People who handle samples and small objects from another room need a right robot hand that copies their own. The operator wears five bend sensors, and the hand must close, wrap and pinch as a person's does. It has to be close to adult size, because the cups, blocks and handles at the far end were made for people.

An integrator fits each hand to one customer's bench or robot arm, in any attitude. He brings the supply, the stop switch, the sensor signals and a serial link in one 6.5 mm cable. He must be able to bolt the hand down, adjust it and change a main drive on site without taking the fingers apart. The site is indoors, dry and clean.

The maker is a small robotics firm with machining, sheet-metal work, welding, printing and an electronics bench. It can call on moulders, foundries, forgers, gear cutters, spring makers and the usual merchants.

| Need | Target or limit |
|---|---|
| Volume | 50 a year |
| Heel of palm to middle fingertip | 180 to 230 mm |
| Height, mounting face to fingertips | 420 mm at most |
| Footprint at the mount, cable apart | 95 mm diameter at most |
| Mass with drives | 900 g at most |
| Payload, wrapped grasp | 200 g |
| Payload, thumb and index pinch | 50 g |
| Pinch opening | 55 mm at least |
| Finger closure | 80° at the knuckle, 85° at the next joint, at least |
| Speed of knuckles and thumb | 120°/s |
| Supply | 7.4 V, 56 W at most |
| Mount | robot flange to ISO 9409-1-50-4-M6 |
| Site work | mounting bolts, adjustment and main drives reached with the fingers left whole |

## Design

**What the hand has to hold**

The loads are small but sit far from the joints. I assume friction of 0.4 on rubber. A 200 g object hanging in a wrapped grasp then needs 1.96 / (2 × 0.4) = 2.5 N of squeeze, or 0.61 N from each of four fingers. At the tip of a 94.5 mm finger that is 0.058 N m at the knuckle. A 50 g pinch needs 0.49 / (2 × 0.4) = 0.61 N between thumb and index. If the hand is bolted on level, about 300 g of hand and 200 g at the fingertips bend the wrist with roughly 0.7 N m.

**Where the motors go**

A motor at every joint is the simplest idea. The smallest suitable servo, 23.5 × 8 × 16.8 mm, measures 19.7 mm over its horn. My fingers are 19 mm wide at the root and 16.6 mm at the middle joint, with knuckles 21 mm apart, so it doesn't fit across them. Ten such servos at 1 A would also draw 74 W at stall, against 56 W allowed.

Servos in the palm are the next option. A micro servo of 0.37 N m with a drum on it is 34.7 mm deep. Between the plate that carries the fingers and the inside of the hand's back I have about 28 mm, so the servos would have to lie flat. Each then covers 34.7 × 32 mm with its lugs, and five need about 5,550 mm². Between wrist and finger roots the palm offers about 55 × 85 mm, or 4,700 mm², and the thumb takes part of that. The finger motors therefore go below the wrist and pull wires.

The base has to stay inside 95 mm. Five 20 mm drums in one row need 100 mm even if they touch, so I use two rows on one upright web. Three servos stand above with their drums behind the web, and two lie below with their drums in front. The shell around them is 82 mm across.

**One wire pair and one rod for each finger**

A return spring could open the fingers, but the closing wire would fight it all the time, and the flat hand has little torque to spare. I use two wires on one two-groove drum, one winding in as the other pays out. The drum carries the wire at 9 mm radius, so stall gives 0.37 / 0.009 = 41 N. From flat to fist the drum turns about 155° of the servo's 180°.

The two joints of a finger share that wire pair. Left free, the middle joint would go wherever contact pushed it, and the operator would lose the shape of the hand. A steel rod, 3 × 1.52 mm, runs from a stud in the knuckle fork to a stud in the outer link. It first straightens the middle joint by 3 to 4° and then bends it ever faster, to 97° on the long fingers and 100° on the short ones at a 90° knuckle. The price is that a finger doesn't mould itself to an object, and that its middle joint rests at 6° in the flat hand.

The closing wire comes to each joint through a polished ceramic eyelet and cuts straight across as the finger bends, so its lever grows. At 20°, where grasps begin, it takes up 8 mm per radian. With a quarter of the pull lost in the liners, the knuckle gets 0.37 × 0.75 × 8 / 9 = 0.25 N m at stall. I let the servos hold a third of that, 0.082 N m. The opening wire lies round a saddle and ends on a spring pressed 2.5 mm at 0.55 N/mm, which is 1.4 N. The spring takes up the change in the loop's length.

Each joint turns on a 3 mm stainless pin in two flanged bearings.

**The thumb**

The fifth base servo swings the thumb through a wire pair on an 8 mm lever, again 0.25 N m at stall and 0.082 N m held. A sixth base servo could bend it, but the lugs of the two lower servos leave only 4.4 mm between them, and its wires would have to cross the swing axis. The thumb's root is thicker than a finger, so the small servo does fit there. It turns the outer link directly with 0.3 N m. Its three 1.2 mm cores leave through a hollow brass pivot opposite the horn. They are threaded singly and clipped into their plug afterwards.

**Shells, metal and pads at fifty a year**

There are 27 different plastic pieces, many of them curved and hollow. Injection moulds for 27 shapes make no sense at 50 hands a year, so they are sintered in PA12. Bearing seats and pin holes are sintered 0.8 mm small and reamed. Finger links and forks are parted down the plane of their wires, so eyelets, rollers and wires are laid in from the side.

Wrist bracket, post, base top and bottom plate are milled in 6061-T6. The web and shelf are laser-cut 5052-H32 sheet. Drums, rollers, pins and adjusters are turned. The pads are urethane rubber, cast in small moulds, 1.5 mm thick and 1.8 mm on the tips, in recesses 1 mm deep.

**Forty millimetres for the liners**

Ten wires leave the drums through a shelf 95 mm above the mounting face and must gather into a 17 mm bore, whose axis stands 12 mm behind the base's. I leave 40 mm between shelf and base top for that, spanned by two pillars. The liners are lined steel coil, since either wire may carry 41 N. Ten liners and the leads fill about 44 mm² of the bore's 216 mm² inside its chafe guard. Each closing liner starts in a hollow adjuster, and one adjuster tensions a whole loop.

The cable enters at the side of the wrist in a strain-relief bush and its cores run down to the board. Each servo has its own fuse and current shunt. The firmware, still to be written, must draw a servo back to a third of stall current when a digit meets the work. Should it hang, a stalled servo's 1.3 A would pass a plain 1.5 A fuse and could burn the servo, so each fuse is a resettable one that trips on a lasting stall; its rating has to be tested.

**Assembly and site work**

Servos, drums, shelf and board go on the web over the bottom plate. The base top follows with its post and pillars, then the bracket. Fingers and thumb are built at the bench, screwed to the palm frame and set in the bracket as one piece. The little finger's palm shell and the back cover close the palm. With the board holding the flat hand, each wire is pulled taut and clamped on its drum.

The two half shells go on last, with eight screws. The pillars hold the hand up while they are off, and then the mounting bolts, drums, servos, adjusters and board are all open.

**Check against the brief**

- Volume, 50 a year: met; only the pads need moulds. Not costed.
- Heel to fingertip: met, about 205 mm.
- Height: met, about 374 mm.
- Footprint: met, 85.3 mm over the shell screws.
- Mass: met on paper, about 800 g by my sum of the groups; to be weighed.
- Wrapped 200 g: enough on paper, to be tested. From 20° of knuckle bend the held pull gives 0.082 N m against 0.058, but the opening wire's spring, pressed 3.4 mm by then, works against it. A spring of 2.2 N/mm would take 7.5 N × 10.9 mm = 0.082 N m over both joints. Its pull on the drum would give back 7.5 N × 0.75² × 8 mm = 0.034 N m through the two liners, and only that would be left. At 0.55 N/mm the spring pulls 1.9 N, which leaves 0.082 − 1.9 × (0.0109 − 0.0045) = 0.070 N m. Tests must show that the loop stays taut on so soft a spring. Nearly flat, a finger has about half that torque and can't hold this load at its tip.
- Pinch 50 g: missed with the hand on its side, otherwise to be tested. The weakest axis is thumb swing, 0.082 N m over at most 110 mm, or 0.75 N against 0.61. With the hand on its side, the thumb's own 73 g at about 45 mm can take 0.032 N m of that and leave 0.45 N, so the pinch fails there. The thumb's lever must grow to 11 mm, which leaves (0.113 − 0.032) / 0.11 = 0.74 N but thickens its root. Its liners must then sit further back, or the closing one breaks out of the plate that carries the fingers; their room under the back cover is still to be checked.
- Pinch opening: met, about 62 mm, across the rounded corners of a 46 mm square block.
- Closure: met, 90° and at least 97°.
- Speed: to be tested. The drum must average 206°/s, and more near the fist.
- Supply: missed until the firmware, which isn't written yet, caps the current. If all six servos stalled at once they would take 5 × 1.3 A + 1 A = 7.5 A, and the logic's 0.1 A would bring the sum to 56.2 W, a hair too much. The firmware must therefore cap the six at 7.4 A together, which makes 7.4 V × 7.5 A = 55.5 W with the logic, and lower still by whatever error the shunts have. At a third of stall current it is far below the limit.
- Mount: met, with a 63 mm seat, a 6 mm dowel hole and four 6.6 mm holes on 50 mm.
- Site work: met for bolts, adjustment and the five base servos. The thumb's own servo needs the thumb opened, so for that drive it is missed unless the buyer agrees to a change at the bench; he hasn't been asked yet.
- Copying the operator: not shown. Five sensors command six servos, so the firmware must work out the thumb's swing and bend from one signal. Whether the coupled fingers wrap cups and handles as a person's do must be tried on the first hand.
- One 6.5 mm cable: met, since two 1.7 mm power cores and a 2.4 mm signal bundle take 5.8 mm even side by side.

Some weak spots stay open. There are no joint encoders, so wire stretch goes unseen, and the wires need tensioning again once they have bedded in. There are no seals, which only a dry site allows. There is no brake, so a grip isn't assured once the stop switch cuts the servos. A falling cup or sample can hurt someone beside the hand, so the manual must require the integrator to guard the space where one can land. Whether he can do so at his site is still to be asked.

I haven't put the thumb's longer lever into the model that follows. It holds up the release, and so do the firmware with its current cap, the manual, the tests named above and the answers still due from the buyer and the integrator.

design.py (build123d, millimetres) builds the pieces and their assembly, and ends with product, the parts list, where each made piece names the folder of its shop programs. Its other words: bodies: what moves as one, the first standing still; joins: how the copies of a body hold; joints: a tree, each at 0 in the pose drawn; loose: taken away before the rest moves; loops: pins that close a linkage; couples: gears, screws, belts and cables; cables: drawn only; order: each copy with the way it comes from, and how far; show: about six seconds of the product at work; prop: only held or worked on; yearly: how many are made in a year; spec: the ratings, loads, sizes and flows of such a product; drives: what moves each axis; tools: tool points with their payload. Part 1 of 3:

FILE: design.py
"""Five-finger tendon hand: four two-joint fingers and a thumb, pulled by servos in a round base."""
import math
from bisect import bisect
from functools import cache
from itertools import accumulate

from build123d import *


CUT, KEEP = Mode.SUBTRACT, Mode.INTERSECT
SIDES = (-1, 1)

# ---- Common sizes ----
WALL = 2
PLAY = 0.3                              # between printed pieces that move
SEAM = 0.4                              # shadow gap round a cover
PAD_THICK, PAD_SUNK, PAD_GAP = 1.5, 1, 0.6
PINCH_PAD_THICK = 1.8                   # on the tips of fingers and thumb
PIN_D, PIN_PLAY = 3, 0.01               # a pivot is so much under its bearings' bore
DOWEL_D, DOWEL_L = 2, 5                 # line up the halves of a link, and carry the coupling rod
PRESS, SLIP = 0.03, 0.03                # a reamed hole is so much under or over what it takes
REAM_STOCK, RUN_OUT = 0.8, 0.5          # it is sintered so much smaller, and if blind is drilled so much deeper
BEARING_D, BEARING_W, FLANGE_D, FLANGE_W = 6, 2.5, 7.2, 0.6     # MF63ZZ
WIRE_D, WIRE_WAY = 0.7, 1.3             # nylon-coated 7 x 19 stainless rope
LINER_D, LINER_SEAT = 2, 2.3
BOND, GUARD = 0.05, 0.4                 # across a chafe guard in a metal bore: glue gap, and both walls with it
SLEEVE_D, SLEEVE_L = 2, 3               # crimped on each tendon's end
SLEEVE_ROOM = (SLEEVE_D + PLAY) / 2
INSERT_D, INSERT_L = 3, 3               # M2 heat-set
M2_CLEAR, M2_HEAD, M25_CLEAR, M3_CLEAR, M4_CLEAR = 2.4, 4.4, 2.9, 3.4, 4.5
PILOT, GRIP = 1.7, 3                    # hole of a 2.2 tapping screw; wall under an M2 screw
HALF_SCREW_X = 2                        # wall under the screw that closes a link

# ---- Fingers: each link has its pivot along X at its origin, runs along +Z and grips toward -Y ----
LINKS = {"Short": (41, 40.5), "Long": (46, 48.5)}                   # inner and outer length
FINGERS = {  # size, knuckle, splay, and bend of the knuckle as it stands
    "little": ("Short", (-27, -3, 118), -4, 0),
    "ring": ("Long", (-6, -2, 124), 0, 5),
    "middle": ("Long", (15, -1, 130), 0, 33.5),
    "index": ("Short", (36, 1, 130), 0, 48.5)}
KNUCKLE_RANGE, MIDDLE_RANGE, OVERRUN = 90, 100, 3               # the shoulders meet OVERRUN past the limits
SLOT = 5.5                              # half width of a fork's slot at its mouth
# race: from the middle to the left and the right bearing; sunk: of the fork's eyelet under its floor
KNUCKLE = dict(name="Knuckle", cheek=10.3, lever=9.5, eye=-5.7, top=11.1, floor=-10.6, sunk=0.9, lip=-10.9, heel=6.5, pin=17, race={-1: 2.7, 1: 1.7}, flex=KNUCKLE_RANGE)
MIDDLE = dict(name="Middle joint", cheek=8.3, lever=5.7, eye=-2.7, top=7, floor=-7, sunk=1.2, lip=-10, heel=5, pin=15, race={-1: 1.7, 1: 1.7}, flex=MIDDLE_RANGE)
ROLLER_D, ROLLER_HUB, ROLLER_GROOVE, GROOVE_W, END_PLAY = 6, 4.2, 5.2, 0.9, 0.05
EYELET_BORE, EYELET_FLARE, EYELET_TURN = 1.2, 2, 70             # ceramic trumpet that the closing wire slides in
EYELET = ((4.6, 1.2), (3, 2.4), (4, 3.2))                       # diameter of its flange, neck and collar, and the depth where each ends
ROD_T, ROD_W, ROD_EYE, ROD_X = 1.52, 3, 4.4, 4.35
ROD_ROOM = (ROD_X - PLAY / 2, 6.1)
ROD_PRESS = 0.01                        # of a stud in the rod's eye
FORK_STUD, FORK_LUG = (9, 20), 2.8      # radius and angle from the knuckle, and the lug round it
LINK_STUD, LINK_LUG = {"Short": (5.3, 67), "Long": (5.4, 71)}, 2.5      # the same from the middle joint
OPEN_BEND = 6                           # of the middle joint, with the knuckle straight
SPRING_WIRE, SPRING_D, SPRING_FREE, SPRING_FITTED = 0.4, 3.2, 14.5, 12  # under the opening wire's end in the outer link
SPRING_SLANT, SPRING_SEAT, STOP_D = 15, 9, 3
FORK_FOOT, TANG, TANG_END, TANG_SCREW = -16, (2, 9.5), -27, (5.2, -19.7)
TANG_INSERT = (4, 5)                    # diameter and length of the M3 heat-set insert
FORK_DOWELS, FORK_SCREW = [(0, -13.3)], (4.7, -14.4)
FORK_LAPS = [(2.4, -8, (-14.3, -9)), (1, -8, (-17, -14.3))]     # the stepped seam: the left half reaches to this x, in front of this y, between these z
LAP_GAP = 0.2
LINER_SLANT = 25                        # of the closing wire's way through the fork
ANCHOR_Z, ANCHOR_FLARE = 12.7, 3        # where the closing wire's sleeve bears, and the radius that leads the wire there
FORK_ROWS = ((-29, -9.5, 9.5, -10, 13.5, 2.6, 4, 1), (0, -9.7, 9.7, -10, 13.5, 2.6, 4, 1), (12, -9.5, 9.5, -10, 13.5, 2.6, 4, 1))
COVER_PROUD, COVER_RIB = 0.3, 2.5


def inner_shape(size):
    """An inner link's rows, pad, cover seam, lap, screw, dowels, hollow, and the way of its rod."""
    n = LINKS[size][0]
    return dict(
        rows=((-2, -9.5, 9.5, -10, 13.5, 2.4, 3.4, 1), (12, -9.3, 9.3, -9.5, 13.5, 2.3, 3.4, 1), (n - 20, -8.4, 8.4, -8.7, 12.2, 2.2, 3.4, 1),
              (n - 4, -8.5, 8.5, -8, 10.8, 2.2, 3.4, 0.5), (n + 10, -8.3, 8.3, -7.8, 9.8, 2.2, 3.4, 0.5)), tip=0,
        pad=[(-1.8, 13), (1.8, 13), (4.6, n - 17), (4, n - 12), (-4, n - 12), (-4.6, n - 17)],
        seam=[(20, 10, 0), (12, 11.5), (9, 19), (8, n - 12), (7.5, n - 6), (9, n + 2.5, 1), (20, n + 2.5, 0)],
        laps=[(2.4, -5.3, (n - 12, n))], screw=(2.7, n - 11.5), dowels=[(3, 9), (2, n - 17)],
        hollow=(6, [(-5.5, 15.5, 2), (5.5, 15.5, 2), (4.5, n - 19.5, 2), (-5.5, n - 19.5, 2)]),
        rod_way=sharp((-6.2, 0), (-6.2, n - 17), (-8, n - 3), (-8, n + 12), (-2.5, n + 12), (-2.7, n - 2.7, 2.7), (2.2, n - 2.7), (2.2, n - 8), (9, 11), (12, 6), (12, 0)))


def outer_shape(size):
    """The same for an outer link, which is solid round its spring."""
    n = LINKS[size][1]
    return dict(
        rows=((0, -8.3, 8.3, -8, 11, 2.3, 3.2, 0.5), (10, -7.8, 7.8, -7.5, 9.5, 2.3, 3.2, 0.5), (17, -7, 7, -7, 7.8, 2.3, 2.9, 0.5),
              (n - 16, -6.1, 6.1, -6.7, 5.4, 2.3, 2.6, -0.3), (n, -5.4, 5.4, -6.2, 4.3, 2.3, 2.4, -0.8)), tip=11,
        pad=[(-2.2, 12.5, 1), (2.2, 12.5, 1), (2.4, n - 16), (1, n - 6), (-1, n - 6), (-2.4, n - 16)],
        seam=[(20, 9.5, 0), (8.3, 9.5, 1), (5.3, 13.5, 2), (4.2, 19), (2.1, n - 15), (1.1, n - 3.5, 1), (20, n - 3.5, 0)],
        laps=[], screw=(-3, 18.6), dowels=[(0.2, 8.3), (-1.3, n - 7.5)])


# ---- Palm: its origin is the middle of the wrist, on the base's top face ----
PLATE = (-8, -5)                        # front and back of the palm frame's plate
PLATE_EDGE = [(-14, 33), (12, 33), (13, 42), (24, 68), (33, 70), (39, 65), (53, 68, 3), (54, 76, 6), (45, 90), (43, 110), (5, 110), (5, 104),
              (-16, 104), (-16, 98), (-35, 97), (-35, 76, 20), (-29, 54, 20), (-18, 37)]
SPARS = ([(-14.5, 36), (-20, 47), (-30, 74), (-33.5, 88)], [(10, 36), (10, 43)], [(24.5, 68), (25.5, 100)])      # (x, z) lines of its ribs
SPAR_W, SPAR_TOP, BEAM_H = 3, 12, 5
SPAR_WINDOW = [(0, 76, 3), (9, 76, 3), (9, 87, 3), (0, 87, 3)]  # for the index finger's liners
BEAM_WINDOW = ((-3, 3), (0, 10.5))      # for each finger's liners
BEAM_STEP = (9.9, 13)                   # joins a knuckle's beam to the next higher one
BEAM_ENDS = {"little": (-9.7, 13), "ring": (-9.1, 13), "middle": (-11, 11), "index": (-11, 6)}
LOBES = {  # rows, (x, z) outline, pad, screws
    "little": (((16, -22.5, 14, -16.5, 26, 4, 5.5, 8), (25, -25, 15, -18.5, 26, 4, 4.2, 8), (36, -30, 17, -21, 28, 4, 3.2, 8), (55, -38, 18, -23, 30, 4, 3, 8),
                (80, -42.5, 8, -21.5, 32, 4, 3.8, 8), (100, -41.5, 2, -19.5, 32, 4, 5.5, 8), (112, -40.5, 0, -19, 32, 4, 6, 8)),
               [(-50, 112, 0), (-38, 112, 0), (-37, 100.7, 0), (-23, 101.3, 1.5), (-21, 95), (-18.5, 81), (-12, 67), (-3, 58), (9.5, 49.5, 4), (4.5, 40), (-1, 29), (-7, 21.5), (-19, 19.5, 4), (-28, 31), (-50, 34, 0)],
               [(-31, 98.5, 1), (-24.8, 98.5, 1), (-21, 81), (-14, 66), (-5, 56.5), (3.5, 50.5, 3), (-2.5, 39), (-9, 30, 4), (-20, 39), (-27, 56), (-29.5, 80)],
               [(-25, 81), (-8, 44)]),
    "ring": (((66, -20, 9, -16.5, 2, 2.5, 2.8, -6), (90, -20, 9, -17, 2, 2.5, 2.8, -6), (112, -21, 8, -15.5, 2, 2.5, 2.8, -6)),
             [(-15.5, 107.3, 2), (1.5, 107.3, 2), (3.5, 100), (2, 87), (-2.5, 76), (-7, 69, 3), (-13, 78), (-16, 91)],
             [(-12, 104.8, 1.5), (-1, 104.8, 1.5), (1, 99), (-0.5, 87.5), (-4, 78.5), (-6.8, 74, 2), (-10.5, 80), (-12.5, 91)],
             [(-9, 88.5), (-6.5, 79)]),
    "middle": (((50, -12, 21, -17.5, 2, 2.5, 2.8, -6), (70, -9, 25, -17.5, 2, 2.5, 2.8, -6), (95, -2, 30, -16, 2, 2.5, 2.8, -6),
                (107, -1, 30, -16, 2, 2.5, 2.8, -6), (118, -1, 29, -14.5, 2, 2.5, 2.8, -6)),
               [(4.7, 113.3, 2), (23, 113.3, 2), (25.5, 103), (23, 85), (18, 70), (10.5, 60), (5, 54, 2), (-2, 60), (-4.5, 68), (1.5, 81), (5, 96)],
               [(8, 110.7, 1.5), (21, 110.7, 1.5), (23, 102), (20.5, 85), (15.5, 70.5), (8.5, 61.5), (4.5, 57.5, 2), (-0.5, 63), (-1, 69), (4.5, 82), (8, 97)],
               [(18, 94), (3.5, 68)]),
    "index": (((55, 10, 70, -12.5, 4, 2.5, 3.5, -4), (80, 10, 68, -13.5, 4, 2.5, 3.5, -4), (100, 14, 58, -14.5, 4, 2.5, 3.2, -4), (118, 17, 51, -13.5, 4, 2.5, 3, -4)),
              [(26.3, 113.3, 2), (41.5, 113.3, 2), (48, 94, 3), (47.5, 89), (55, 82), (59.5, 73), (58, 67, 2), (44, 63.3), (37, 63, 2), (31, 70.5), (20, 71, 1.5), (24, 85), (26.5, 103)],
              [(29.3, 110.8, 1), (38.5, 110.8, 1), (41.5, 101), (43, 91.5, 3), (37, 86), (27.5, 79, 2), (29, 97)],
              [(33, 94)])}
LOBE_EDGE = 1.2
SHIELD_SCREW = (47, 71.5)
LOBE_SEAM = [(-30, 10, 0), (7, 10, 0), (7, 31), (11, 42), (11.5, 56), (10, 70), (6.5, 80), (-1, 93), (-8.5, 104.5), (-14.5, 110.5, 1), (-30, 110.5, 0)]
BACK_ROWS = ((12, -20, 20, -30, 17, 5, 5, 4), (28, -26, 22.5, -30, 19, 4.5, 5, 4), (45, -35, 31, -30, 22, 4, 5, 4), (62, -41, 50, -30, 24, 4, 5, 4),
             (80, -44, 53, -30, 25, 4.3, 5, 4), (100, -43, 50, -30, 23, 3.8, 5, 4), (116, -41.5, 48.5, -30, 19, 3, 5, 4), (131, -41, 48.5, -30, 17.5, 3, 5, 4))
BACK_SEAM = [(40, 14, 0), (11.5, 14, 1), (8, 31), (12, 42), (12.5, 56), (11, 70), (7.5, 80.5), (0, 93.5), (-7.5, 105), (-14, 114), (-11, 127), (1, 128), (6.5, 116, 3), (40, 100, 0)]
BACK_THUMB_SIDE = [(40, 14, 0), (11.5, 14, 1), (8, 40, 0), (-4.6, 50, 0), (-4.6, 112, 10), (7, 128, 0), (40, 128, 0)]
BACK_TOP = [(-37, 150, 0), (-37, 116, 0), (-22, 116), (-4, 121), (16, 126), (40, 125), (70, 116, 0), (70, 150, 0)]
BACK_SCREWS = [(-30, 74), (45, 75), (-20, 47), (4.5, 92)]
POST_TOP = 15                           # y of the posts that carry the back cover
EAR_INSERT = 4                          # diameter and length of the M3 heat-set insert
EAR, EAR_SUNK = (10.3, 16.3), 1.5       # inside and outside of the cover's boss, from the little finger's middle

# ---- Thumb: both links have the bend axis along X at their origin, the joint plate on +X ----
ROOT_AT, ROOT_TILT = (27, -3, 52), 22
SWING_RANGE, SWING, BEND_RANGE, BEND = 90, 61, 80, 47
BEND_AT, BEND_RISE, BEND_ROLL = (47, 0, 15), 20, 48
HUB_R, HUB_HALF, HUB_LEVER, HUB_WIRE_Z, WIRES_FROM = 9, 12, 8, 9, 160
LUG, LUG_R, YOKE = 4.2, 4.9, (15.5, 10.5)
ROOT_SCREW, ROOT_THREAD, ROOT_HEAD = 30, 3.8, (5, 2)            # shoulder, M2 end and head of the pivot screw
HUB_WAY_R, HUB_WAY_TURN, HUB_WAY_SEAT = 8.2, 15, 7              # where a wire's straight way touches the hub's groove, and how far on its sleeve bears
ROOT_ROWS = ((-56, -12, 7, -10.5, 8, 3, 2.7, 0), (-40, -14.5, 11.5, -11.7, 17.5, 3.6, 2.9, 0), (-27, -16.5, 15, -12.5, 25, 4.5, 3.2, 0), (-15, -17, 16.5, -14, 28.5, 5, 4, 0),
             (-3, -16, 16, -15, 20, 4, 4.5, 0), (14, -15, 15, -14, 5, 3, 4.5, 0))
ROOT_ROOM = [(6, -3, 2), (15, -3, 2), (24, -15, 4), (21, -26, 4), (13, -35, 2), (6, -35, 2)]
ROOT_RIB = ((8.5, 6, -42), (2.5, 11, 10))
LEAD_EXIT = ((2, 16.5, -26), (-12, 15, -44))                    # the lead's way out toward the palm
ROOT_SIDES = (-13.6, 11.7)              # flat faces under the outer link's cheeks
ROOT_PAD, ROOT_PAD_TURN = [(-6, -41, 2), (6, -47, 2), (10.3, -35), (9.3, -23, 2), (-9, -24, 1.5), (-9, -33)], 35
TIP_ROWS = ((10, -18, 16, -13, 11, 3.5, 3.5, 0), (20, -16, 15, -13.3, 8.3, 3.5, 3.5, 0), (34, -10.5, 14, -12.8, 5.2, 3, 3.2, -2),
            (48, -2.3, 13.5, -9.3, 2.8, 3, 2.4, -2.5), (69, 5.9, 14, -5, 0.8, 2.5, 2.2, -2))
TIP_DOME, TIP_START, TIP_END = 3, 15, 67.5
TIP_PAD, TIP_PAD_TURN = [(-5.5, 16.5, 3), (12.5, 16.5, 3), (12.8, 33), (12, 47), (11, 65.5, 1.5), (6.2, 65.5, 1), (1.8, 48), (-2, 33)], -35
TIP_ROOM = [(-9.5, 25, 2), (10.5, 25, 2), (9, 38, 2), (-3.5, 38, 2)]
TIP_SEAM = [(20, 12, 0), (3.5, 12, 0), (3.5, 26), (2, 38), (6.5, 45), (20, 45, 0)]
CHEEK = (-18.4, -14.2)                  # the horn's cheek
DISC_R, DISC, DISC_BOSS = 12, (12, 16.5), 18.5
DISC_SCREW_R, DISC_SCREWS = 6.3, (-56, 34, 124)
IDLER_D, IDLER_BORE, IDLER_FLANGE, IDLER = 6.005, 4.2, 16, (8.7, 11.7, 12.2, 14.2)      # tip, shoulder and flange faces
IDLER_SHOULDER, IDLER_BEARING = 7, (10, 6, 3)                   # MR106ZZ
MINI_SEAT, MINI_OFFSET, MINI_CASE, MINI_HOLES = -10.3, 6, (23.5, 8, 16.8), 28          # thumb servo
MINI_DEEP, MINI_LUG = 13.6, 1.2
HORN_D, HORN, HORN_HOLES = 11, (-16.4, -14.4), 7.5
LID_SCREWS, LID, LID_GRIP = [(16, -17), (9, -26)], (-32, -12.5), 1.2
NECK_W = 11
NECK_TAB, NECK_SCREW = ((8, 13), (-4.7, 3.2), (DISC_R + 0.9, 22.5)), (-0.7, 19)
HATCH_AT, HATCH_TURN, HATCH = (5.5, -21), 30, (4, 14, 11)
HATCH_WINDOW = [(-2, -3.5, 1), (5.5, -3.5, 1), (5.5, 3.5, 1), (-2, 3.5, 1)]
LEAD_ENTRY = (17.5, -23)

# ---- Wrist ----
BRACKET, BRACKET_Z, BRACKET_ROOM, BRACKET_LIP = (38, 26), (11, 34), (34, 20), 8
MILL_R = 3.5                            # inside corners
POST, SPIGOT, POST_Z = (33.8, 24), (33.8, 19.9), (-1, 22)
POST_R, POST_SEAT, POST_THREAD, LEAD_IN = 3.6, (34, 24.2), 8, 0.5
WRIST_SCREW, TENON_SCREW, TENON_SEAT = (12.5, 16.5), (7, 27), 11
WINDOW, WINDOW_X = 3.2, 4.5
BRACKET_SEAM = (10, 0.3)                # y and depth of the seam down its little-finger side
WINDOW_R = 0.9
PASSAGE_D, TENON_PASSAGE = 17, 14
CABLE_D, CABLE_Z, BUSH_D = 6.5, 27.5, 9.5

# ---- Base: its origin is on the floor; all below the top plate is ----
BASE_H, BASE_D, BASE_Y = 150, 82, -12
SHELL_WALL = 1.8
BASE_SPIGOT, SPIGOT_H = BASE_D - 2 * SHELL_WALL, 7
VENT, VENT_PITCH, VENTS, VENT_ROWS = (16, 2.5), 6, 7, (21, 116)
FOOT_D, FOOT_H, FOOT_RECESS = 85, 9, (38, 7.5)
MOUNT_PCD, MOUNT_HOLE, MOUNT_DOWEL, MOUNT_SEAT = 50, 6.6, 6, (63, 3)    # takes a robot flange to ISO 9409-1-50-4-M6
MOUNT_ANGLES, DOWEL_ANGLE = (45, 135, 225, 315), 270
TOP_H, TOP_RECESS = 5, 67
POCKETS, POCKET_R, POCKET_DEEP, RIB, POCKET_CORNER = 12, (30, 38.5), 3.5, 2, 2.2
SHELL_SCREWS, SHELL_THREAD = (45, 135, 225, 315), 8
SHELL_LEVELS = (FOOT_H - SPIGOT_H / 2, BASE_H - TOP_H - SPIGOT_H / 2)
SHEET, BEND_R, WEB_W, FOOT_L, TAB_L, TAB_W, RELIEF = 2.66, 2.66, 70, 11.5, 18, 20, (3, 7)
FOOT_SCREWS, TAB_SCREWS = [(-26, 7.5), (26, 7.5)], [(-5, -13), (5, -13)]
SHELF_T, SHELF_D, SHELF_W, SHELF_SEAT = 3.04, 77.6, 39, 2
SHELF_WINDOW, SHELF_WINDOWS = (14, 11, 3), [(-21, 0), (21, 0)]
PILLAR, PILLAR_AF, PILLAR_STUD, PILLAR_THREAD = 40, 5, 5, 5.8
PILLAR_AT = [(-35.5, -5.5), (35.5, 5.5)]                        # carry the hand while both half shells are off
WEB_TOP = BASE_H - TOP_H - SPIGOT_H - PILLAR - SHELF_T
SERVO, SERVO_DEEP, SERVO_OFFSET, SERVO_HOLES, SERVO_LUG = (23.6, 11.6, 24), 18, 5.8, 28, 2
SERVO_STALL, LINER_PASSES = 0.37, 0.75  # N m at 7.4 V; the share of the pull that friction leaves
GRASP_LEVER = 8                         # wire that a finger takes up for each radian of its knuckle at 20 deg, where grasps begin
SERVO_WINDOW = (24.6, 12)               # a servo is hooked in at a tilt, lead end first, so that its lead clears the web
SERVO_PITCH, UPPER_ROW, LOWER_ROW = 24, 65, 36
SPLINE, SPLINE_TEETH, SPLINE_TOP, OUTPUT_D = (4.4, 5), 25, 11, 6                # 25T micro-servo spline
DRUM_R, DRUM_D, DRUM_Z, DRUM_W, DRUM_HUB, DRUM_BORE = 9, 20, 7.7, 9, 3.5, 6.5
DRUM_GROOVES, DRUM_GROOVE_W, DEAD_TURNS = (2.1, 6.4), 2.5, 2
TAIL_HOLE, TAIL_R, TAIL_ANGLE = 2.5, 7.9, -10                   # leads both wires' tails from their grooves to the face
CLAMP_R, CLAMP_ANGLE, CLAMP_BOSS, WIRE_PINCHED = 5.8, 60, 15, 0.4
ADJUSTER, ADJUSTER_HEAD, ADJUSTER_NECK, ADJUSTER_BORE, ADJUSTER_SEAT, ADJUSTER_OUT = 11, (5.5, 4.5), (2.4, 1.6), 1.3, 3.5, 3.5
BOARD, BOARD_T, BOARD_Z, BOARD_HOLES = (58, 50), 1.6, 72, (20, 13)
SPACER, SPACER_AF, SPACER_STUD, SPACER_THREAD = 20, 4.5, 4, 7
PLUGS = {"Servo": (3, 2.5, 0.95, (10, 6.7, 4.2)), "Signal": (10, 2, 0.75, (22, 6.2, 4.8)), "Power": (2, 5, 1.9, (10.2, 13, 5.2))}   # poles, pitch, hole, body
POWER_LUGS, PLUG_IN, PLUG_OUT = (5.5, 10), 4.5, 2
POWER_IN, POWER_GRIP, POWER_CUPS = 6, 6.4, (3.6, 6)             # XT30U-F: nose, grip, and solder cups in their heat shrink
HEADERS = {  # kind, middle of its row of pins on the board, and whether its mouth looks up or down
    "ring": ("Servo", (-22.6, 18.5), 1), "middle": ("Servo", (-11.5, 18.5), 1), "signal": ("Signal", (5.55, 19), 1), "index": ("Servo", (22.6, 18.5), 1),
    "bend": ("Servo", (-22.6, -18.5), -1), "little": ("Servo", (-11.5, -18.5), -1), "power": ("Power", (1.6, -12), -1), "thumb": ("Servo", (14.7, -18.5), -1)}

# ---- Ways of liners and leads; those inside are ----
CORE_D, CORE_X, CABLE_END, LEAD_SLOT, LOOP_R = 1.2, 6.4, 14.5, (1.5, 4.5), 5.5
SLACK_AT, SLACK_R = (1, 17, 63), 7      # the thumb lead's loop, behind the palm frame
WRIST_SLOTS = {"little": ((-4.8, -1.2), (-4.8, 1.2)), "ring": ((-2.4, -1.2), (-2.4, 1.2)), "middle": ((0, -1.2), (0, 1.2)), "index": ((2.4, -1.2), (2.4, 1.2)),
               "thumb": ((-3.6, -3.5), (-3.6, 3.5))}
PALM_WAYS = {("index", "closing"): [((4.5, 2, 60), (0.2, 0, 1))], ("index", "opening"): [((4.5, 5, 60), (0.2, 0.05, 1)), ((25, 6, 82), (0.8, 0.08, 0.6))],
             ("middle", "closing"): [((1, 1, 58), (0.1, 0, 1))], ("little", "closing"): [((-9, 0, 58), (-0.4, 0, 1))], ("little", "opening"): [((-9, 4, 58), (-0.4, 0.1, 1))],
             ("thumb", "closing"): [((-4, -0.5, 58), (0.1, 0.1, 1)), ((1, -0.7, 67.2), (0.75, -0.2, 0.6))],
             ("thumb", "opening"): [((-1, 10.5, 54), (0.2, 0.4, 1)), ((5.5, 13.5, 65), (0.8, 0, 0.6))]}
CABLE_WAY = (((22, 0, 27.5), (1, 0, -0.05)), ((41, 0, 20.5), (1, 0, -0.6)), ((64, 0, -0.5), (1, 0, -1.05)), ((88, 4, -45), (0.3, 0.15, -1)), ((99, 18, 25 - BASE_H), (0.2, 0.4, -1)))
CABLE_PLUG = (109, 44, 8)

# ---- The block that is pinched ----
BLOCK, BLOCK_AT, BLOCK_TURN = (46, 46, 26), (39.9, -66.1, 127.6), (68, 16, -37.2)
BLOCK_WAY = (-2, -2, 1)                 # out of the pinch, in its own frame


# ---- Sculpted bodies ----

def section(z, x0, x1, y0, y1, n, mid):
    """The outline at height z, widest at y = mid. n (back, front): 2 an ellipse, 3 full, 6 nearly square."""
    x, half, edges = (x0 + x1) / 2, (x1 - x0) / 2, []
    for deep, power in zip((y1 - mid, y0 - mid), n):
        turns = [k * math.pi / 200 for k in range(201)]
        rise = [math.sin(t) ** (2 / power) if 0 < k < 200 else 0 for k, t in enumerate(turns)]
        fine = [(x + half * math.copysign(abs(math.cos(t)) ** (2 / power), math.cos(t)), mid + deep * r, z) for t, r in zip(turns, rise)]
        run = [0, *accumulate(math.dist(a, b) for a, b in zip(fine, fine[1:]))]
        spots = [(bisect(run, s := run[-1] * k / 12) - 1, s) for k in range(1, 12)]
        points = [Vector(fine[i]) + (Vector(fine[i + 1]) - fine[i]) * ((s - run[i]) / (run[i + 1] - run[i])) for i, s in spots]
        ways = [Vector(0, math.copysign(run[-1] / 12, way * deep), 0) for way in (1, -1)]
        edges.append(Edge.make_spline([fine[0], *points, fine[-1]], ways, parameters=list(range(13)), scale=False))
    return Wire(edges)


def dome(row, depth):
    """Rows that close an end over depth."""
    z, x0, x1, y0, y1, back, front, mid = row
    x = (x0 + x1) / 2
    return [(z + depth * (1 - math.sqrt(1 - f * f)), x + (x0 - x) * f, x + (x1 - x) * f, mid + (y0 - mid) * f, mid + (y1 - mid) * f, back, front, mid)
            for f in (0.12, 0.2, 0.3, 0.4, 0.5, 0.6, 0.7, 0.8, 0.87, 0.93, 0.97, 1)]


def even(rows, count):
    """Rows at even steps, on curves that pass through the given ones and never overshoot them."""
    steps = [math.hypot(b[0] - a[0], max(abs(v - u) for u, v in zip(a[1:5], b[1:5]))) for a, b in zip(rows, rows[1:])]
    rates = [[(v - u) / h for u, v in zip(a, b)] for a, b, h in zip(rows, rows[1:], steps)]
    slopes = [rates[0], *([2 * p * q / (p + q) if p * q > 0 else 0 for p, q in zip(a, b)] for a, b in zip(rates, rates[1:])), rates[-1]]
    for i in range(count):
        s, k = i * sum(steps) / (count - 1), 0
        while k < len(steps) - 1 and s > steps[k]:
            s, k = s - steps[k], k + 1
        t, h = s / steps[k], steps[k]
        r = [(1 + 2 * t) * (1 - t) ** 2 * a + t * (1 - t) ** 2 * h * p + t * t * (3 - 2 * t) * b + t * t * (t - 1) * h * q
             for a, b, p, q in zip(rows[k], rows[k + 1], slopes[k], slopes[k + 1])]
        yield (*r[:5], (r[5], r[6]), r[7])


@cache
def body(rows, wall=0, tip=0):
    """A smooth solid along Z through rows (z, x0, x1, y0, y1, n back, n front, mid), its top domed over tip.
    With wall: the room inside it, which runs past both ends; a negative wall stands proud."""
    if wall:
        near = [(rows[max(k - 1, 0)], rows[min(k + 1, len(rows) - 1)]) for k in range(len(rows))]
        rows = [[r[0], *(r[i] + wall * math.hypot(1, (b[i] - a[i]) / (b[0] - a[0])) * (1 if i % 2 else -1) for i in range(1, 5)), *r[5:]]
                for r, (a, b) in zip(rows, near)]
        rows[0][0] -= 1
        rows[-1][0] += -wall if tip else 1
    if tip:
        rows = [*rows[:-1], *dome(rows[-1], -tip)[::-1]]
    return Solid.make_loft([section(*r) for r in even(rows, 26 if tip else 12)])


# ---- Features: each gives a solid, to add or to cut ----

def outline(corners, grow=0):
    """A flat face through corners (u, v, radius); a corner with no radius is rounded as far as its sides allow."""
    corners = grown(corners, grow) if grow else corners
    points, count, arcs, edges = [Vector(c[0], c[1]) for c in corners], len(corners), [], []
    sides = [(points[k - 1] - at, points[(k + 1) % count] - at) for k, at in enumerate(points)]
    halves = [math.radians(back.get_angle(on)) / 2 for back, on in sides]
    wanted = [(c[2] / math.tan(h) if len(c) > 2 else 1000) * (h < 1.56) for c, h in zip(corners, halves)]
    for k, (at, (back, on), half) in enumerate(zip(points, sides, halves)):
        reach = min(wanted[k], *(side.length - min(wanted[j % count], side.length / 2) for side, j in ((back, k - 1), (on, k + 1))))
        middle = at + (back.normalized() + on.normalized()).normalized() * reach * (1 - math.sin(half)) / math.cos(half) if reach else None
        arcs.append((at + back.normalized() * reach, middle, at + on.normalized() * reach))
    for (start, middle, end), (following, _, _) in zip(arcs, arcs[1:] + arcs[:1]):
        if middle is not None:
            end = following if (following - end).length < 0.05 else end
            edges.append(Edge.make_three_point_arc(start, middle, end))
        if (following - end).length > 1e-6:
            edges.append(Edge.make_line(end, following))
    return Face(Wire(edges))


def grown(corners, by):
    """The corners of an outline that lies so much further out."""
    points, out = [Vector(c[0], c[1]) for c in corners], []
    way = math.copysign(1, sum(a.cross(b).Z for a, b in zip(points, points[1:] + points[:1])))
    for k, corner in enumerate(corners):
        a, b = (points[k] - points[k - 1]).normalized(), (points[(k + 1) % len(points)] - points[k]).normalized()
        at = points[k] + (a + b).cross(Vector(0, 0, way)) * by / (1 + a.dot(b))
        out.append((at.X, at.Y, *(r and max(r + by * math.copysign(1, a.cross(b).Z * way), 0.2) for r in corner[2:])))
    return out


def sharp(*corners):
    """Corners that are square unless they name a radius."""
    return [c if len(c) > 2 else (*c, 0) for c in corners]


def side_profile(corners, x0, x1, grow=0):
    """A (y, z) outline extruded from x0 to x1."""
    return Solid.extrude(Plane.YZ.offset(x0) * outline(corners, grow), (x1 - x0, 0, 0))


def front_profile(corners, y0, y1, grow=0):
    """An (x, z) outline extruded from y0 to y1."""
    return Solid.extrude(Plane.XZ.offset(-y0) * outline(corners, grow), (0, y1 - y0, 0))


def turned(*corners):
    """An (r, z) outline revolved about Z."""
    return Solid.revolve(Plane.XZ * outline(sharp(*corners)), 360, Axis.Z)


def block(x, y, z):
    """A box between the two limits of each axis."""
    (x0, x1), (y0, y1), (z0, z1) = sorted(x), sorted(y), sorted(z)
    return Solid.make_box(x1 - x0, y1 - y0, z1 - z0, Plane((x0, y0, z0)))


def facing(point, way):
    """A place whose Z points the given way, as a screw's head does."""
    return Plane(point, z_dir=way).location


def boss(start, end, d):
    """A cylinder between two points."""
    way = Vector(end) - start
    return Solid.make_cylinder(d / 2, way.length, Plane(start, z_dir=way))


def hole(start, end, d, lead=0):
    """A hole between two points, with a lead-in chamfer at its start."""
    if not lead:
        return boss(start, end, d)
    way, mouth = Vector(end) - start, d / 2 + lead + 0.1
    return facing(start, way) * turned((0, -0.1), (mouth, -0.1), (d / 2, lead), (d / 2, way.length), (0, way.length))


def insert_hole(point, way, d=INSERT_D, length=INSERT_L):
    """The hole of a heat-set insert, in a face that looks the given way."""
    return hole(point, Vector(point) - Vector(way) * (length + 1), d)


def reamed(holes, stock):
    """Holes (start, end, diameter) with their lead-in; with stock, as they are sintered."""
    return [hole(start, end, d - stock, 0.3 + stock / 2) for start, end, d in holes]


def drilled(d):
    """The drill that goes before a reamer."""
    return round(d) - 0.2


def run_outs(holes):
    """The drilled ends of blind reamed holes."""
    return [hole(end, Vector(end) + (Vector(end) - start).normalized() * RUN_OUT, drilled(d)) for start, end, d in holes]


def cut(*features):
    """Takes features out of the piece being built."""
    add(list(features), mode=CUT)


# ---- Places ----

def round_x(r, angle):
    """(y, z) of a point turned about X from +Z."""
    return -r * math.sin(math.radians(angle)), r * math.cos(math.radians(angle))


def round_z(r, angle):
    """(x, y) of a point turned about Z from +X."""
    return r * math.cos(math.radians(angle)), r * math.sin(math.radians(angle))


def fork_stud(size, knuckle):
    """(y, z) of the fork's stud, seen from the middle joint in the inner link."""
    y, z = round_x(FORK_STUD[0], FORK_STUD[1] - knuckle)
    return y, z - LINKS[size][0]


def rod_length(size):
    r, angle = LINK_STUD[size]
    return math.dist(fork_stud(size, 0), round_x(r, angle + OPEN_BEND))


def middle_bend(size, knuckle):
    """The bend that the rod gives the middle joint: about 10 at a knuckle's 33, 25 at 48 and 100 at 90."""
    (y, z), (r, angle) = fork_stud(size, knuckle), LINK_STUD[size]
    far = math.hypot(y, z)
    return math.degrees(math.atan2(-y, z) % math.tau - math.acos((far ** 2 + r ** 2 - rod_length(size) ** 2) / (2 * far * r))) - angle


def rod_place(finger):
    start, end = ((at[finger] * Pos(ROD_X, *round_x(*stud))).position for at, stud in ((FORK, FORK_STUD), (OUTER, LINK_STUD[FINGERS[finger][0]])))
    return Plane(start, x_dir=end - start, z_dir=Plane(FORK[finger]).x_dir).location


BASE = Pos(0, BASE_Y, 0)
HAND = Pos(0, 0, BASE_H)
ALONG_X, FLIP = Rot(0, 90, 0), Rot(180, 0, 0)
BENDS = {f: (bend, middle_bend(size, bend)) for f, (size, _, _, bend) in FINGERS.items()}
FORK = {f: Pos(at) * Rot(0, splay, 0) for f, (_, at, splay, _) in FINGERS.items()}
INNER = {f: FORK[f] * Rot(BENDS[f][0], 0, 0) for f in FINGERS}
JOINT = {f: INNER[f] * Pos(0, 0, LINKS[size][0]) for f, (size, *_) in FINGERS.items()}
OUTER = {f: JOINT[f] * Rot(BENDS[f][1], 0, 0) for f in FINGERS}
ROD = {f: rod_place(f) for f in FINGERS}
SPRING_AT = Rot(SPRING_SLANT, 0, 0) * Pos(0, MIDDLE["lever"], SPRING_SEAT)
CABLE_PLUG_AT = Pos(CABLE_PLUG) * Rot(0, 0, 70) * ALONG_X
EAR_AT = FORK["little"] * ALONG_X * FLIP
ROOT = Pos(ROOT_AT) * Rot(0, ROOT_TILT, 0)
FEED = ROOT * Rot(0, 0, WIRES_FROM)
HUB = ROOT * Rot(0, 0, -SWING)
THUMB = HUB * Pos(BEND_AT) * Rot(0, -BEND_RISE, 0) * Rot(BEND_ROLL, 0, 0) * Plane((0, 0, 0), x_dir=(0, -1, 0), z_dir=(1, 0, 0)).location
TIP = THUMB * Rot(BEND, 0, 0)
HUB_IN_LINK = THUMB.inverse() * HUB
# The thumb's wires leave their groove on tangents and cross one over the other; the closing one is threaded from the back, the opening one from under the pad.
HUB_ANCHORS = {side: Rot(0, 0, -side * HUB_WAY_TURN) * facing((HUB_WAY_R, side * HUB_WAY_SEAT, HUB_WIRE_Z + side * WIRE_D / 2), (0, side, 0)) for side in SIDES}
HATCH_SEAT = Pos(ROOT_SIDES[1], *HATCH_AT) * Rot(HATCH_TURN, 0, 0)
MINI_SCREWS = [-MINI_OFFSET + side * MINI_HOLES / 2 for side in SIDES]
LINER_WAY = Vector(0, *round_x(1, LINER_SLANT))
FORK_EYELET = Pos(0, KNUCKLE["eye"], KNUCKLE["floor"] - KNUCKLE["sunk"]) * Rot(LINER_SLANT, 0, 0)
LINER_STOP = FORK_EYELET.position - LINER_WAY * EYELET[-1][1]
BACK_LINER_STOP = Vector(0, KNUCKLE["lever"], KNUCKLE["floor"] - 2.2)


def link_eyelets(size):
    """An inner link's two eyelets, back to back on one line."""
    near, far = Vector(0, KNUCKLE["eye"], KNUCKLE["top"]), Vector(0, MIDDLE["eye"], LINKS[size][0] + MIDDLE["floor"] - MIDDLE["sunk"])
    return [Plane(a, x_dir=(1, 0, 0), z_dir=a - b).location for a, b in ((near, far), (far, near))]


# ---- Pads: they follow their shell, in an outlined recess ----

def pad_form(name):
    """The bodies under and over a pad, its outline, and its frame, in which it looks toward -Y."""
    kind, _, link = name.partition(" ")
    if kind in LINKS:
        shape = link_shape(kind, link)
        skin, corners, at = body(shape["rows"], 0, shape["tip"]), shape["pad"], Location()
    elif kind in LOBES:
        skin, corners, at = body(LOBES[kind][0]), LOBES[kind][2], Pos(0, PLATE[0], 0)
    elif kind == "root":
        skin, corners, at = body(ROOT_ROWS), ROOT_PAD, Rot(0, 0, ROOT_PAD_TURN)
    else:
        skin, corners, at = body(TIP_ROWS, 0, TIP_DOME), TIP_PAD, Rot(0, 0, TIP_PAD_TURN) * Pos(0, 3.5, 0)
    inward, thick = Plane(at).y_dir, PINCH_PAD_THICK if link == "outer" or kind == "tip" else PAD_THICK
    return Pos(inward * PAD_SUNK) * skin, Pos(inward * (PAD_SUNK - thick)) * skin, corners, at


def make_pad(name):
    under, over, corners, at = pad_form(name)
    with BuildPart() as pad:
        add(at * front_profile(corners, -30, 0))
        add(over, mode=KEEP)
        cut(under)
    return pad.part


def pad_recess(name):
    under, _, corners, at = pad_form(name)
    with BuildPart() as recess:
        add(at * front_profile(corners, -30, 0, PAD_GAP))
        cut(under)
    return recess.part


# ---- Fingers ----

def link_shape(size, link):
    return inner_shape(size) if link == "inner" else outer_shape(size)


def link_joint(link):
    return KNUCKLE if link == "inner" else MIDDLE


def cheek_x(joint, side):
    """The inner face of a fork's cheek."""
    return side * (joint["race"][side] + BEARING_W + PLAY)


def fork_end(joint, at=Location()):
    """Rounds a link's far end to two cheeks, with the slot, its wider mouth and the back stop."""
    r, heel, floor, lip, back = joint["cheek"], joint["heel"], joint["floor"], joint["lip"], joint["lever"] + 1.4
    front = [(-15, 20), (-15, lip), (-11, lip), (joint["eye"] - 1.5, floor)]
    cut(at * side_profile(sharp((-15, -1), (-r, -1), (-r, r, r), (4, r, 4), (r - 1, heel), (20, heel), (20, 20), (-15, 20)), -12, 12))
    cut(at * side_profile(sharp(*front, (back, floor, 2), (back, 20)), cheek_x(joint, -1), cheek_x(joint, 1)))
    cut(at * side_profile(sharp(*front, (-3.5, floor), (-3.5, 20)), -SLOT, SLOT))


def tongue(joint):
    """A link's near end: two bearing cheeks, and between them the saddle that the opening wire lies round."""
    r, saddle, groove = joint["cheek"] + SEAM, joint["lever"] + 0.6, joint["lever"] - 0.45
    with BuildPart() as end:
        add(side_profile(sharp((-6.2, r + 2), (-6.2, r - 1), (-5, r - 4), (-5, -5, 4), (-0.5, -5), (-0.5, -saddle), (saddle, -saddle, saddle), (saddle, r + 2)),
                         cheek_x(joint, -1) + PLAY, cheek_x(joint, 1) - PLAY))
        cut(side_profile(sharp((-1, -groove), (groove, -groove, groove), (groove, joint["heel"] + 3), (12, joint["heel"] + 3), (12, -12), (-1, -12)), -0.55, 0.55))
    return end.part


def flange_room(joint):
    return hole((-joint["race"][-1] - FLANGE_W, 0, 0), (joint["race"][1] + FLANGE_W, 0, 0), FLANGE_D + 0.2)


def tongue_end(joint):
    """Cuts the shoulders that stop on the fork at both ends of travel, adds the tongue and opens it for the roller."""
    r, heel = joint["cheek"] + SEAM, joint["heel"] + 0.6
    front = r + 15 * math.tan(math.radians(joint["flex"] + OVERRUN - 90))
    cut(side_profile(sharp((-15, -5), (-15, front), (0, r), (4.2, r, 4), (r - 1, heel), (20, heel + 0.3), (20, -5)), -12, 12))
    add(tongue(joint))
    cut(side_profile(sharp((-12, -12), (-0.4, -12), (-0.4, -3.9), (3.9, -3.9, 3.9), (3.9, 5), (joint["eye"] + 2, 6), (joint["eye"], joint["top"]), (-12, front)),
                     -joint["race"][-1] - 0.2, joint["race"][1] + 0.2))


def eyelet_seat(at):
    """A square window for an eyelet's flange; the halves close round its neck."""
    (flange, under), (neck, step), (collar, end) = ((d / 2 + 0.1, deep) for d, deep in EYELET)
    with BuildPart() as seat:
        add(block((-flange, flange), (-flange, flange), (-under - 0.1, 3)))
        add(turned((0, 0), (neck, 0), (neck, -step), (collar, -step), (collar, -end - 0.1), (0, -end - 0.1)))
    return at * seat.part


def halve(side, laps, screw, insert=False):
    """Keeps one half: the left has the laps and the screw's thread, the right the screw's head."""
    gap = LAP_GAP * (side > 0)
    with BuildPart(mode=Mode.PRIVATE) as left:
        add([block((-20, 0), (-30, 30), (-40, 80)), *[block((0, x + gap), (-30, y + gap), (z0 - gap, z1)) for x, y, (z0, z1) in laps]])
    add(left.part, mode=CUT if side > 0 else KEEP)
    if side > 0:
        cut(sunk_hole((HALF_SCREW_X, *screw), (1, 0, 0), HALF_SCREW_X, M2_HEAD if insert else 4.6))
    else:
        cut(insert_hole((0, *screw), (1, 0, 0)) if insert else hole((0, *screw), (-5.2, *screw), PILOT, 0.3))


def dowel_holes(side, dowels):
    """Blind H7 holes, which shut the m6 dowels in."""
    return [((0, *at), (side * DOWEL_L / 2, *at), DOWEL_D) for at in dowels]


def pin_hole(joint, side, z=0):
    """Both cheeks grip the pin, which ties them together; its chamfers stop where the reaming ends."""
    return (cheek_x(joint, side), 0, z), (side * (joint["pin"] / 2 - 0.15), 0, z), PIN_D - PRESS


def link_holes(size, link, side):
    """What is reamed in half a link: the through holes, and the blind ones."""
    seat = (side * (link_joint(link)["race"][side] + FLANGE_W), 0, 0), (cheek_x(link_joint(link), side), 0, 0), BEARING_D - PRESS
    dowels, stud = dowel_holes(side, link_shape(size, link)["dowels"]), round_x(*LINK_STUD[size])
    if link == "inner":
        return [seat], dowels + [pin_hole(MIDDLE, side, LINKS[size][0])]
    return [seat] + [((ROD_ROOM[0], *stud), (0, *stud), DOWEL_D + SLIP)] * (side > 0), dowels


def fork_holes(side):
    """The same for half a knuckle fork."""
    stud = round_x(*FORK_STUD)
    return [((ROD_ROOM[1], *stud), (10, *stud), DOWEL_D + SLIP)] * (side > 0), [pin_hole(KNUCKLE, side), *dowel_holes(side, FORK_DOWELS)]


def sunk_hole(seat, way, grip, head=M2_HEAD, d=M2_CLEAR):
    """A clearance hole under a counterbore whose floor looks the given way."""
    return facing(seat, way) * turned((0, -grip - 0.1), (d / 2, -grip - 0.1), (d / 2, 0), (head / 2, 0), (head / 2, 24), (0, 24))


@cache
def finger_link(size, link):
    """A whole link, before it is parted down the plane of its wires."""
    shape, length, joint = link_shape(size, link), LINKS[size][0], link_joint(link)
    with BuildPart() as whole:
        add(body(shape["rows"], 0, shape["tip"]))
        cut(pad_recess(f"{size} {link}"), side_profile(shape["seam"], -12, 12))
        tongue_end(joint)
        if link == "inner":
            fork_end(MIDDLE, Pos(0, 0, length))
            (near, far), (wide, room) = link_eyelets(size), shape["hollow"]
            cut(eyelet_seat(near), eyelet_seat(far), side_profile(room, -wide, wide))
            # Straight ways for both wires, and room for the rod and the lugs of its studs
            swing = LINK_STUD[size][0] + LINK_LUG + PLAY
            cut(hole(near.position, far.position, WIRE_WAY + 0.4),
                hole((0, KNUCKLE["lever"], 2), (0, MIDDLE["lever"], length), WIRE_WAY),
                side_profile(sharp((KNUCKLE["lever"] - 1.5, 16), (12, 16), (12, length - 7.5), (MIDDLE["lever"] + 0.5, length - 7.5)), -0.7, 0.7))
            cut(side_profile(shape["rod_way"], *ROD_ROOM), hole((ROD_ROOM[0], 0, 0), (12, 0, 0), 2 * (FORK_STUD[0] + FORK_LUG + SEAM)),
                side_profile(sharp((-swing, length), (-swing, length - swing, swing), (2, length - swing), (2, length)), 0.6, ROD_X))
        else:
            # Lug for the rod's stud, the closing wire's anchor under the pad, and the bore of the opening wire's spring
            (y, z), eye, mouth = round_x(*LINK_STUD[size]), MIDDLE["eye"] - WIRE_WAY / 2, MIDDLE["top"] + 0.5
            add(side_profile(sharp((-3, z - LINK_LUG), (y - LINK_LUG, z - LINK_LUG, LINK_LUG), (y - LINK_LUG, z + 1, LINK_LUG), (-5, 7), (-3, 7)), joint["race"][1] + 0.2, ROD_ROOM[0]))
            add(boss((ROD_X + ROD_T - DOWEL_L, y, z), (ROD_ROOM[0] - 1, y, z), 2 * LINK_LUG - 0.2))
            cut(side_profile(sharp((eye + WIRE_WAY, 5), (eye + WIRE_WAY, ANCHOR_Z + 1), (eye, ANCHOR_Z + 1), (eye, mouth + 1.5, ANCHOR_FLARE), (eye - 2.5, mouth - 1), (eye - 2.5, 5)), -0.5, 0.5),
                block((-SLEEVE_ROOM, SLEEVE_ROOM), (-12, MIDDLE["eye"] + SLEEVE_ROOM), (ANCHOR_Z, ANCHOR_Z + SLEEVE_L + PLAY)),
                SPRING_AT * hole((0, 0, -SPRING_SEAT), (0, 0, 1), WIRE_WAY),
                SPRING_AT * hole((0, 0, 0), (0, 0, SPRING_FREE + SLEEVE_L), SPRING_D + SEAM))
        cut(flange_room(joint))
    return whole.part


def make_link_half(size, link, side, stock=0):
    shape, (through, blind) = link_shape(size, link), link_holes(size, link, side)
    with BuildPart() as half:
        add(finger_link(size, link))
        halve(side, shape["laps"], shape["screw"], insert=link == "inner")
        cut(*reamed(through + blind, stock), *run_outs(blind) * (not stock))
    return half.part


def shell_cover(rows, tip, seam, land):
    """The cover on a link's back: it stands a little proud, and its rim is relieved to a shadow gap."""
    with BuildPart() as cover:
        add(side_profile(seam, -20, 20, -SEAM))
        add(side_profile(seam, -land, land))
        add(body(rows, -COVER_PROUD, tip), mode=KEEP)
    return cover.part


def make_link_cover(size, link):
    shape = link_shape(size, link)
    return shell_cover(shape["rows"], shape["tip"], shape["seam"], COVER_RIB)


@cache
def knuckle_fork():
    (x, z), (stud_y, stud_z), eye = TANG_SCREW, round_x(*FORK_STUD), ROD_EYE / 2 + PLAY
    with BuildPart() as fork:
        add(body(FORK_ROWS))
        fork_end(KNUCKLE)
        cut(side_profile(sharp((-15, FORK_FOOT), (TANG[0], FORK_FOOT), (TANG[0], TANG_END, 0.5), (TANG[1], TANG_END), (TANG[1], FORK_FOOT, 0.6), (20, FORK_FOOT), (20, -30), (-15, -30)), -12, 12))
        cut(eyelet_seat(FORK_EYELET))
        # Lug and room for the rod, seats of the liners and holes of the tang
        add(boss((ROD_ROOM[1], stud_y, stud_z), (ROD_X + DOWEL_L - 0.4, stud_y, stud_z), 2 * FORK_LUG))
        cut(side_profile(sharp((-15, stud_z - eye - 4), (stud_y, stud_z - eye), (stud_y + eye, stud_z - eye, 2), (stud_y + eye, 20), (-15, 20)), *ROD_ROOM))
        cut(hole(LINER_STOP, LINER_STOP - LINER_WAY * 20, LINER_SEAT), sunk_hole(BACK_LINER_STOP, (0, 0, -1), 4.5, LINER_SEAT, WIRE_WAY),
            *[hole((side * x, TANG[1], z), (side * x, TANG[0], z), M3_CLEAR) for side in SIDES])
    return fork.part


def make_fork_half(side, stock=0):
    through, blind = fork_holes(side)
    with BuildPart() as half:
        add(knuckle_fork())
        halve(side, FORK_LAPS, FORK_SCREW)
        cut(*reamed(through + blind, stock), *run_outs(blind) * (not stock))
    return half.part


def roller_ends(joint):
    return [side * (joint["race"][side] - END_PLAY) for side in SIDES]

def make_roller(joint):
    # Spaces the two bearings; at the middle joint it carries the closing wire while the finger is straight.
    (low, high), bore, hub, rim, groove = roller_ends(joint), (PIN_D + SLIP) / 2, ROLLER_HUB / 2, ROLLER_D / 2, ROLLER_GROOVE / 2
    with BuildPart() as roller:
        with BuildSketch(Plane.XZ):
            Polygon((bore, low + 0.3), (bore + 0.3, low), (hub, low), (hub, low + PLAY), (rim, low + PLAY),
                    (rim, high - PLAY), (hub, high - PLAY), (hub, high), (bore + 0.3, high), (bore, high - 0.3), align=None)
            with Locations((groove, 0)):
                Rectangle(ROLLER_D, GROOVE_W, align=(Align.MIN, Align.CENTER), mode=CUT)
        revolve(axis=Axis.Z)
    return roller.part


def make_pivot(joint):
    return make_pin(PIN_D - PIN_PLAY, joint["pin"], 0.3)


def make_rod(size):
    # Couples a finger's two joints; its studs are dowels pressed into its eyes
    length = rod_length(size)
    with BuildPart() as rod:
        with BuildSketch() as blank:
            Rectangle(length, ROD_W, align=(Align.MIN, Align.CENTER))
            with Locations((0, 0), (length, 0)):
                Circle(ROD_EYE / 2)
            fillet([corner for corner in blank.vertices() if abs(corner.Y) > 1], 3)
        extrude(amount=ROD_T)
        with Locations((0, 0), (length, 0)):
            Hole((DOWEL_D - ROD_PRESS) / 2)
    return rod.part


# ---- Palm ----

def make_lobe(name):
    rows, edge, _, screws = LOBES[name]
    wraps, shield = name == "little", [SHIELD_SCREW] * (name == "index")
    with BuildPart() as room:
        add(front_profile(edge, -30, PLATE[0], -WALL))
        if wraps:
            add(block((-60, 20), (PLATE[0], 40), (BRACKET_Z[1] - 4, 120)))
        add(body(rows, WALL + 0.6), mode=KEEP)
        cut(*[boss((x, PLATE[0] + 1, z), (x, -30, z), 8) & block((-60, 60), (PLATE[0], -31), (0, 130)) for x, z in screws + shield])
    with BuildPart() as lobe:
        add(front_profile(edge, -30, 20 if wraps else PLATE[0]))
        add(body(rows), mode=KEEP)
        rim = lobe.faces().filter_by(GeomType.BSPLINE).sort_by(SortBy.AREA)[-1].edges()
        fillet([e for e in rim if not wraps or e.center().X > edge[2][0] and e.center().Z > BRACKET_Z[1] + 2], LOBE_EDGE)
        cut(room.part, pad_recess(name))
        if wraps:
            add(side_profile(LOBE_SEAM, -55, 20), mode=KEEP)
            cut(FORK["little"] * block((-EAR[0], 20), (-10.6, 20), (FORK_FOOT - 0.2, 20)),
                block((-BRACKET[0] / 2 - PLAY, 30), (-BRACKET[1] / 2 - PLAY, 30), (0, BRACKET_Z[1] + PLAY)))
        cut(*[insert_hole((x, PLATE[0], z), (0, 1, 0)) for x, z in screws],
            *[sunk_hole((x, PLATE[0] - GRIP, z), (0, -1, 0), GRIP) for x, z in shield])
    return lobe.part


def thumb_yoke():
    """The wall that stops the thumb's two liners, and the lugs of its pin."""
    inside, outside = HUB_HALF + PLAY, HUB_HALF + PLAY + LUG
    with BuildPart() as yoke:
        with BuildSketch():
            Circle(LUG_R)
            Polygon((-2, -4.3), (11, -YOKE[1]), (YOKE[0], -YOKE[1]), YOKE, (11, YOKE[1] - 1), (-2, 4.2), align=None)
        extrude(amount=outside, both=True)
        cut(block((-20, HUB_R + 1.5), (-20, 20), (-inside, inside)))
        add([boss((0, 0, side * inside), (0, 0, side * (HUB_HALF + PLAY / 2)), ROLLER_HUB) for side in SIDES])
    return FEED * yoke.part - block((-20, 60), (-30, PLATE[0]), (0, 100))


def yoke_holes():
    """Both lugs are reamed in line; the lower one takes the end of the screw's shoulder, and its insert."""
    top = HUB_HALF + PLAY + LUG
    return [((ROOT * Pos(0, 0, top)).position, (ROOT * Pos(0, 0, -top - PLAY)).position, PIN_D)]


def make_palm_frame(stock=0):
    # Plate, wrist tenon, spars, knuckle beam and seats, cover posts and thumb yoke in one piece
    tenon, (x_tang, z_tang), (x_tenon, z_tenon) = [size - 2 * PLAY for size in BRACKET_ROOM], TANG_SCREW, TENON_SCREW
    liner_slot = side_profile(sharp((LINER_STOP.Y - 1.6, LINER_STOP.Z), (6, LINER_STOP.Z), (6, -28), (LINER_STOP.Y + 4, -28)), -1.4, 1.4)
    with BuildPart() as frame:
        with BuildSketch(Plane.XY.offset(BRACKET_Z[1])):
            RectangleRounded(*tenon, POST_R)
        extrude(amount=POST_Z[1] + 0.5 - BRACKET_Z[1])
        chamfer(frame.faces().sort_by(Axis.Z)[0].edges(), 0.6)
        add(block((-BRACKET[0] / 2, 11.5), (PLATE[0], BRACKET[1] / 2 - 1), (BRACKET_Z[1], BRACKET_Z[1] + 2.5)))
        add(front_profile(sharp(*PLATE_EDGE), *PLATE) - FEED * block((-30, HUB_R + 1.6), (-20, 20), (-HUB_HALF - 1, HUB_HALF + 1)))
        add([*[front_profile(sharp(*[(x - SPAR_W / 2, z) for x, z in line], *[(x + SPAR_W / 2, z) for x, z in line[::-1]]), PLATE[1], SPAR_TOP) for line in SPARS],
             *[at * block(BEAM_ENDS[f], (PLATE[1] - at.position.Y, 13), (TANG_END - PLAY - BEAM_H, TANG_END - PLAY)) for f, at in FORK.items()],
             *[FORK[f] * block(BEAM_STEP, (PLATE[1] - FORK[f].position.Y, 13), (TANG_END - 1, TANG_END + 3)) for f in ("little", "ring")],
             *[at * block((-9.7, 9.7), (PLATE[0] - at.position.Y, TANG[0]), (TANG_END - 1, FORK_FOOT)) for at in FORK.values()],
             *[boss((x, PLATE[1], z), (x, POST_TOP, z), 6.5) for x, z in BACK_SCREWS]])
        add(thumb_yoke())
        add([boss((end * x_tenon, -SPIGOT[1] / 2, z_tenon), (end * x_tenon, SPIGOT[1] / 2, z_tenon), 6) for end in SIDES])      # fitting pads under the screws
        cut(side_profile(SPAR_WINDOW, 20, 30), *[at * block(*BEAM_WINDOW, (TANG_END - BEAM_H - 1, TANG_END)) for at in FORK.values()])
        cut(hole((0, 0, POST_Z[1]), (0, 0, BRACKET_Z[1] + 4), TENON_PASSAGE),
            block((0, 20), (-4, 4), (POST_Z[1], CABLE_Z + 4)),
            hole((13.5, 0, CABLE_Z), (20, 0, CABLE_Z), BUSH_D + 1.6))
        cut(*reamed(yoke_holes(), stock), ROOT * hole((0, 0, HUB_HALF + PLAY + LUG), (0, 0, 2 * ROOT_SCREW), ROOT_HEAD[0] + 2 * PLAY),
            *[FEED * (sunk_hole((YOKE[0] - 3, side * HUB_LEVER, HUB_WIRE_Z), (1, 0, 0), 3, LINER_SEAT, WIRE_WAY) & block((0, 22), (-20, 20), (-20, 20))) for side in SIDES],
            *[at * liner_slot for at in FORK.values()],
            *[at * insert_hole((side * x_tang, TANG[0], z_tang), (0, 1, 0), *TANG_INSERT) for at in FORK.values() for side in SIDES],
            *[insert_hole((x, POST_TOP, z), (0, 1, 0)) for x, z in BACK_SCREWS],
            *[insert_hole((end * x_tenon, side * SPIGOT[1] / 2, z_tenon), (0, side, 0)) for end in SIDES for side in SIDES],
            insert_hole((SHIELD_SCREW[0], PLATE[0], SHIELD_SCREW[1]), (0, -1, 0)),
            *[hole((x, PLATE[0], z), (x, PLATE[1], z), M2_CLEAR) for lobe in LOBES.values() for x, z in lobe[3]])
    return frame.part


def make_back_cover():
    with BuildPart() as room:
        add(body(BACK_ROWS, WALL))
        cut(front_profile(BACK_TOP, -40, 40, WALL), EAR_AT * boss((0, 0, EAR[0] - 1), (0, 0, EAR[1]), 13),
            *[boss((x, POST_TOP, z), (x, 30, z), 8) for x, z in BACK_SCREWS])
    with BuildPart() as reach:
        add(side_profile(BACK_THUMB_SIDE, -16.5, 60))
        add(side_profile(BACK_SEAM, -60, -16.5))
        cut(front_profile(BACK_TOP, -40, 50))
        # Room for the knuckles, for the thumb as it swings out flat, and for the wrist and its screws.
        cut(*[at * block((-EAR[0] if name == "little" else -13, 10.2), (-30, 13.9), (FORK_FOOT - SEAM, 30)) for name, at in FORK.items()])
        cut(ROOT * front_profile(sharp((-13, -17), (45, -17), (45, 39), (15, 17), (-13, 17)), -20, 16.5),
            ROOT * front_profile(sharp((1.5, -19, 3), (45, -19), (45, 39.3), (1.5, 7.4, 3)), 0, 50))
        cut(block((-BRACKET[0] / 2 - PLAY, BRACKET[0] / 2 + PLAY), (-30, BRACKET[1] / 2 + PLAY), (0, BRACKET_Z[1] + 3)),
            front_profile(sharp((-16.8, 0), (30, 0), (30, 21), (-16.8, 21, 4)), 0, 50))
    with BuildPart() as cover:
        add(body(BACK_ROWS))
        add(EAR_AT * turned((0, EAR[0] + 2), (7.5, EAR[0] + 2), (4.2, EAR[1], 1.5), (0, EAR[1])))
        cut(room.part)
        add(reach.part, mode=KEEP)
        cut(EAR_AT * sunk_hole((0, 0, EAR[1] - EAR_SUNK), (0, 0, 1), 8, 4.6, EAR_INSERT),
            *[sunk_hole((x, POST_TOP + GRIP, z), (0, 1, 0), GRIP) for x, z in BACK_SCREWS])
    return cover.part
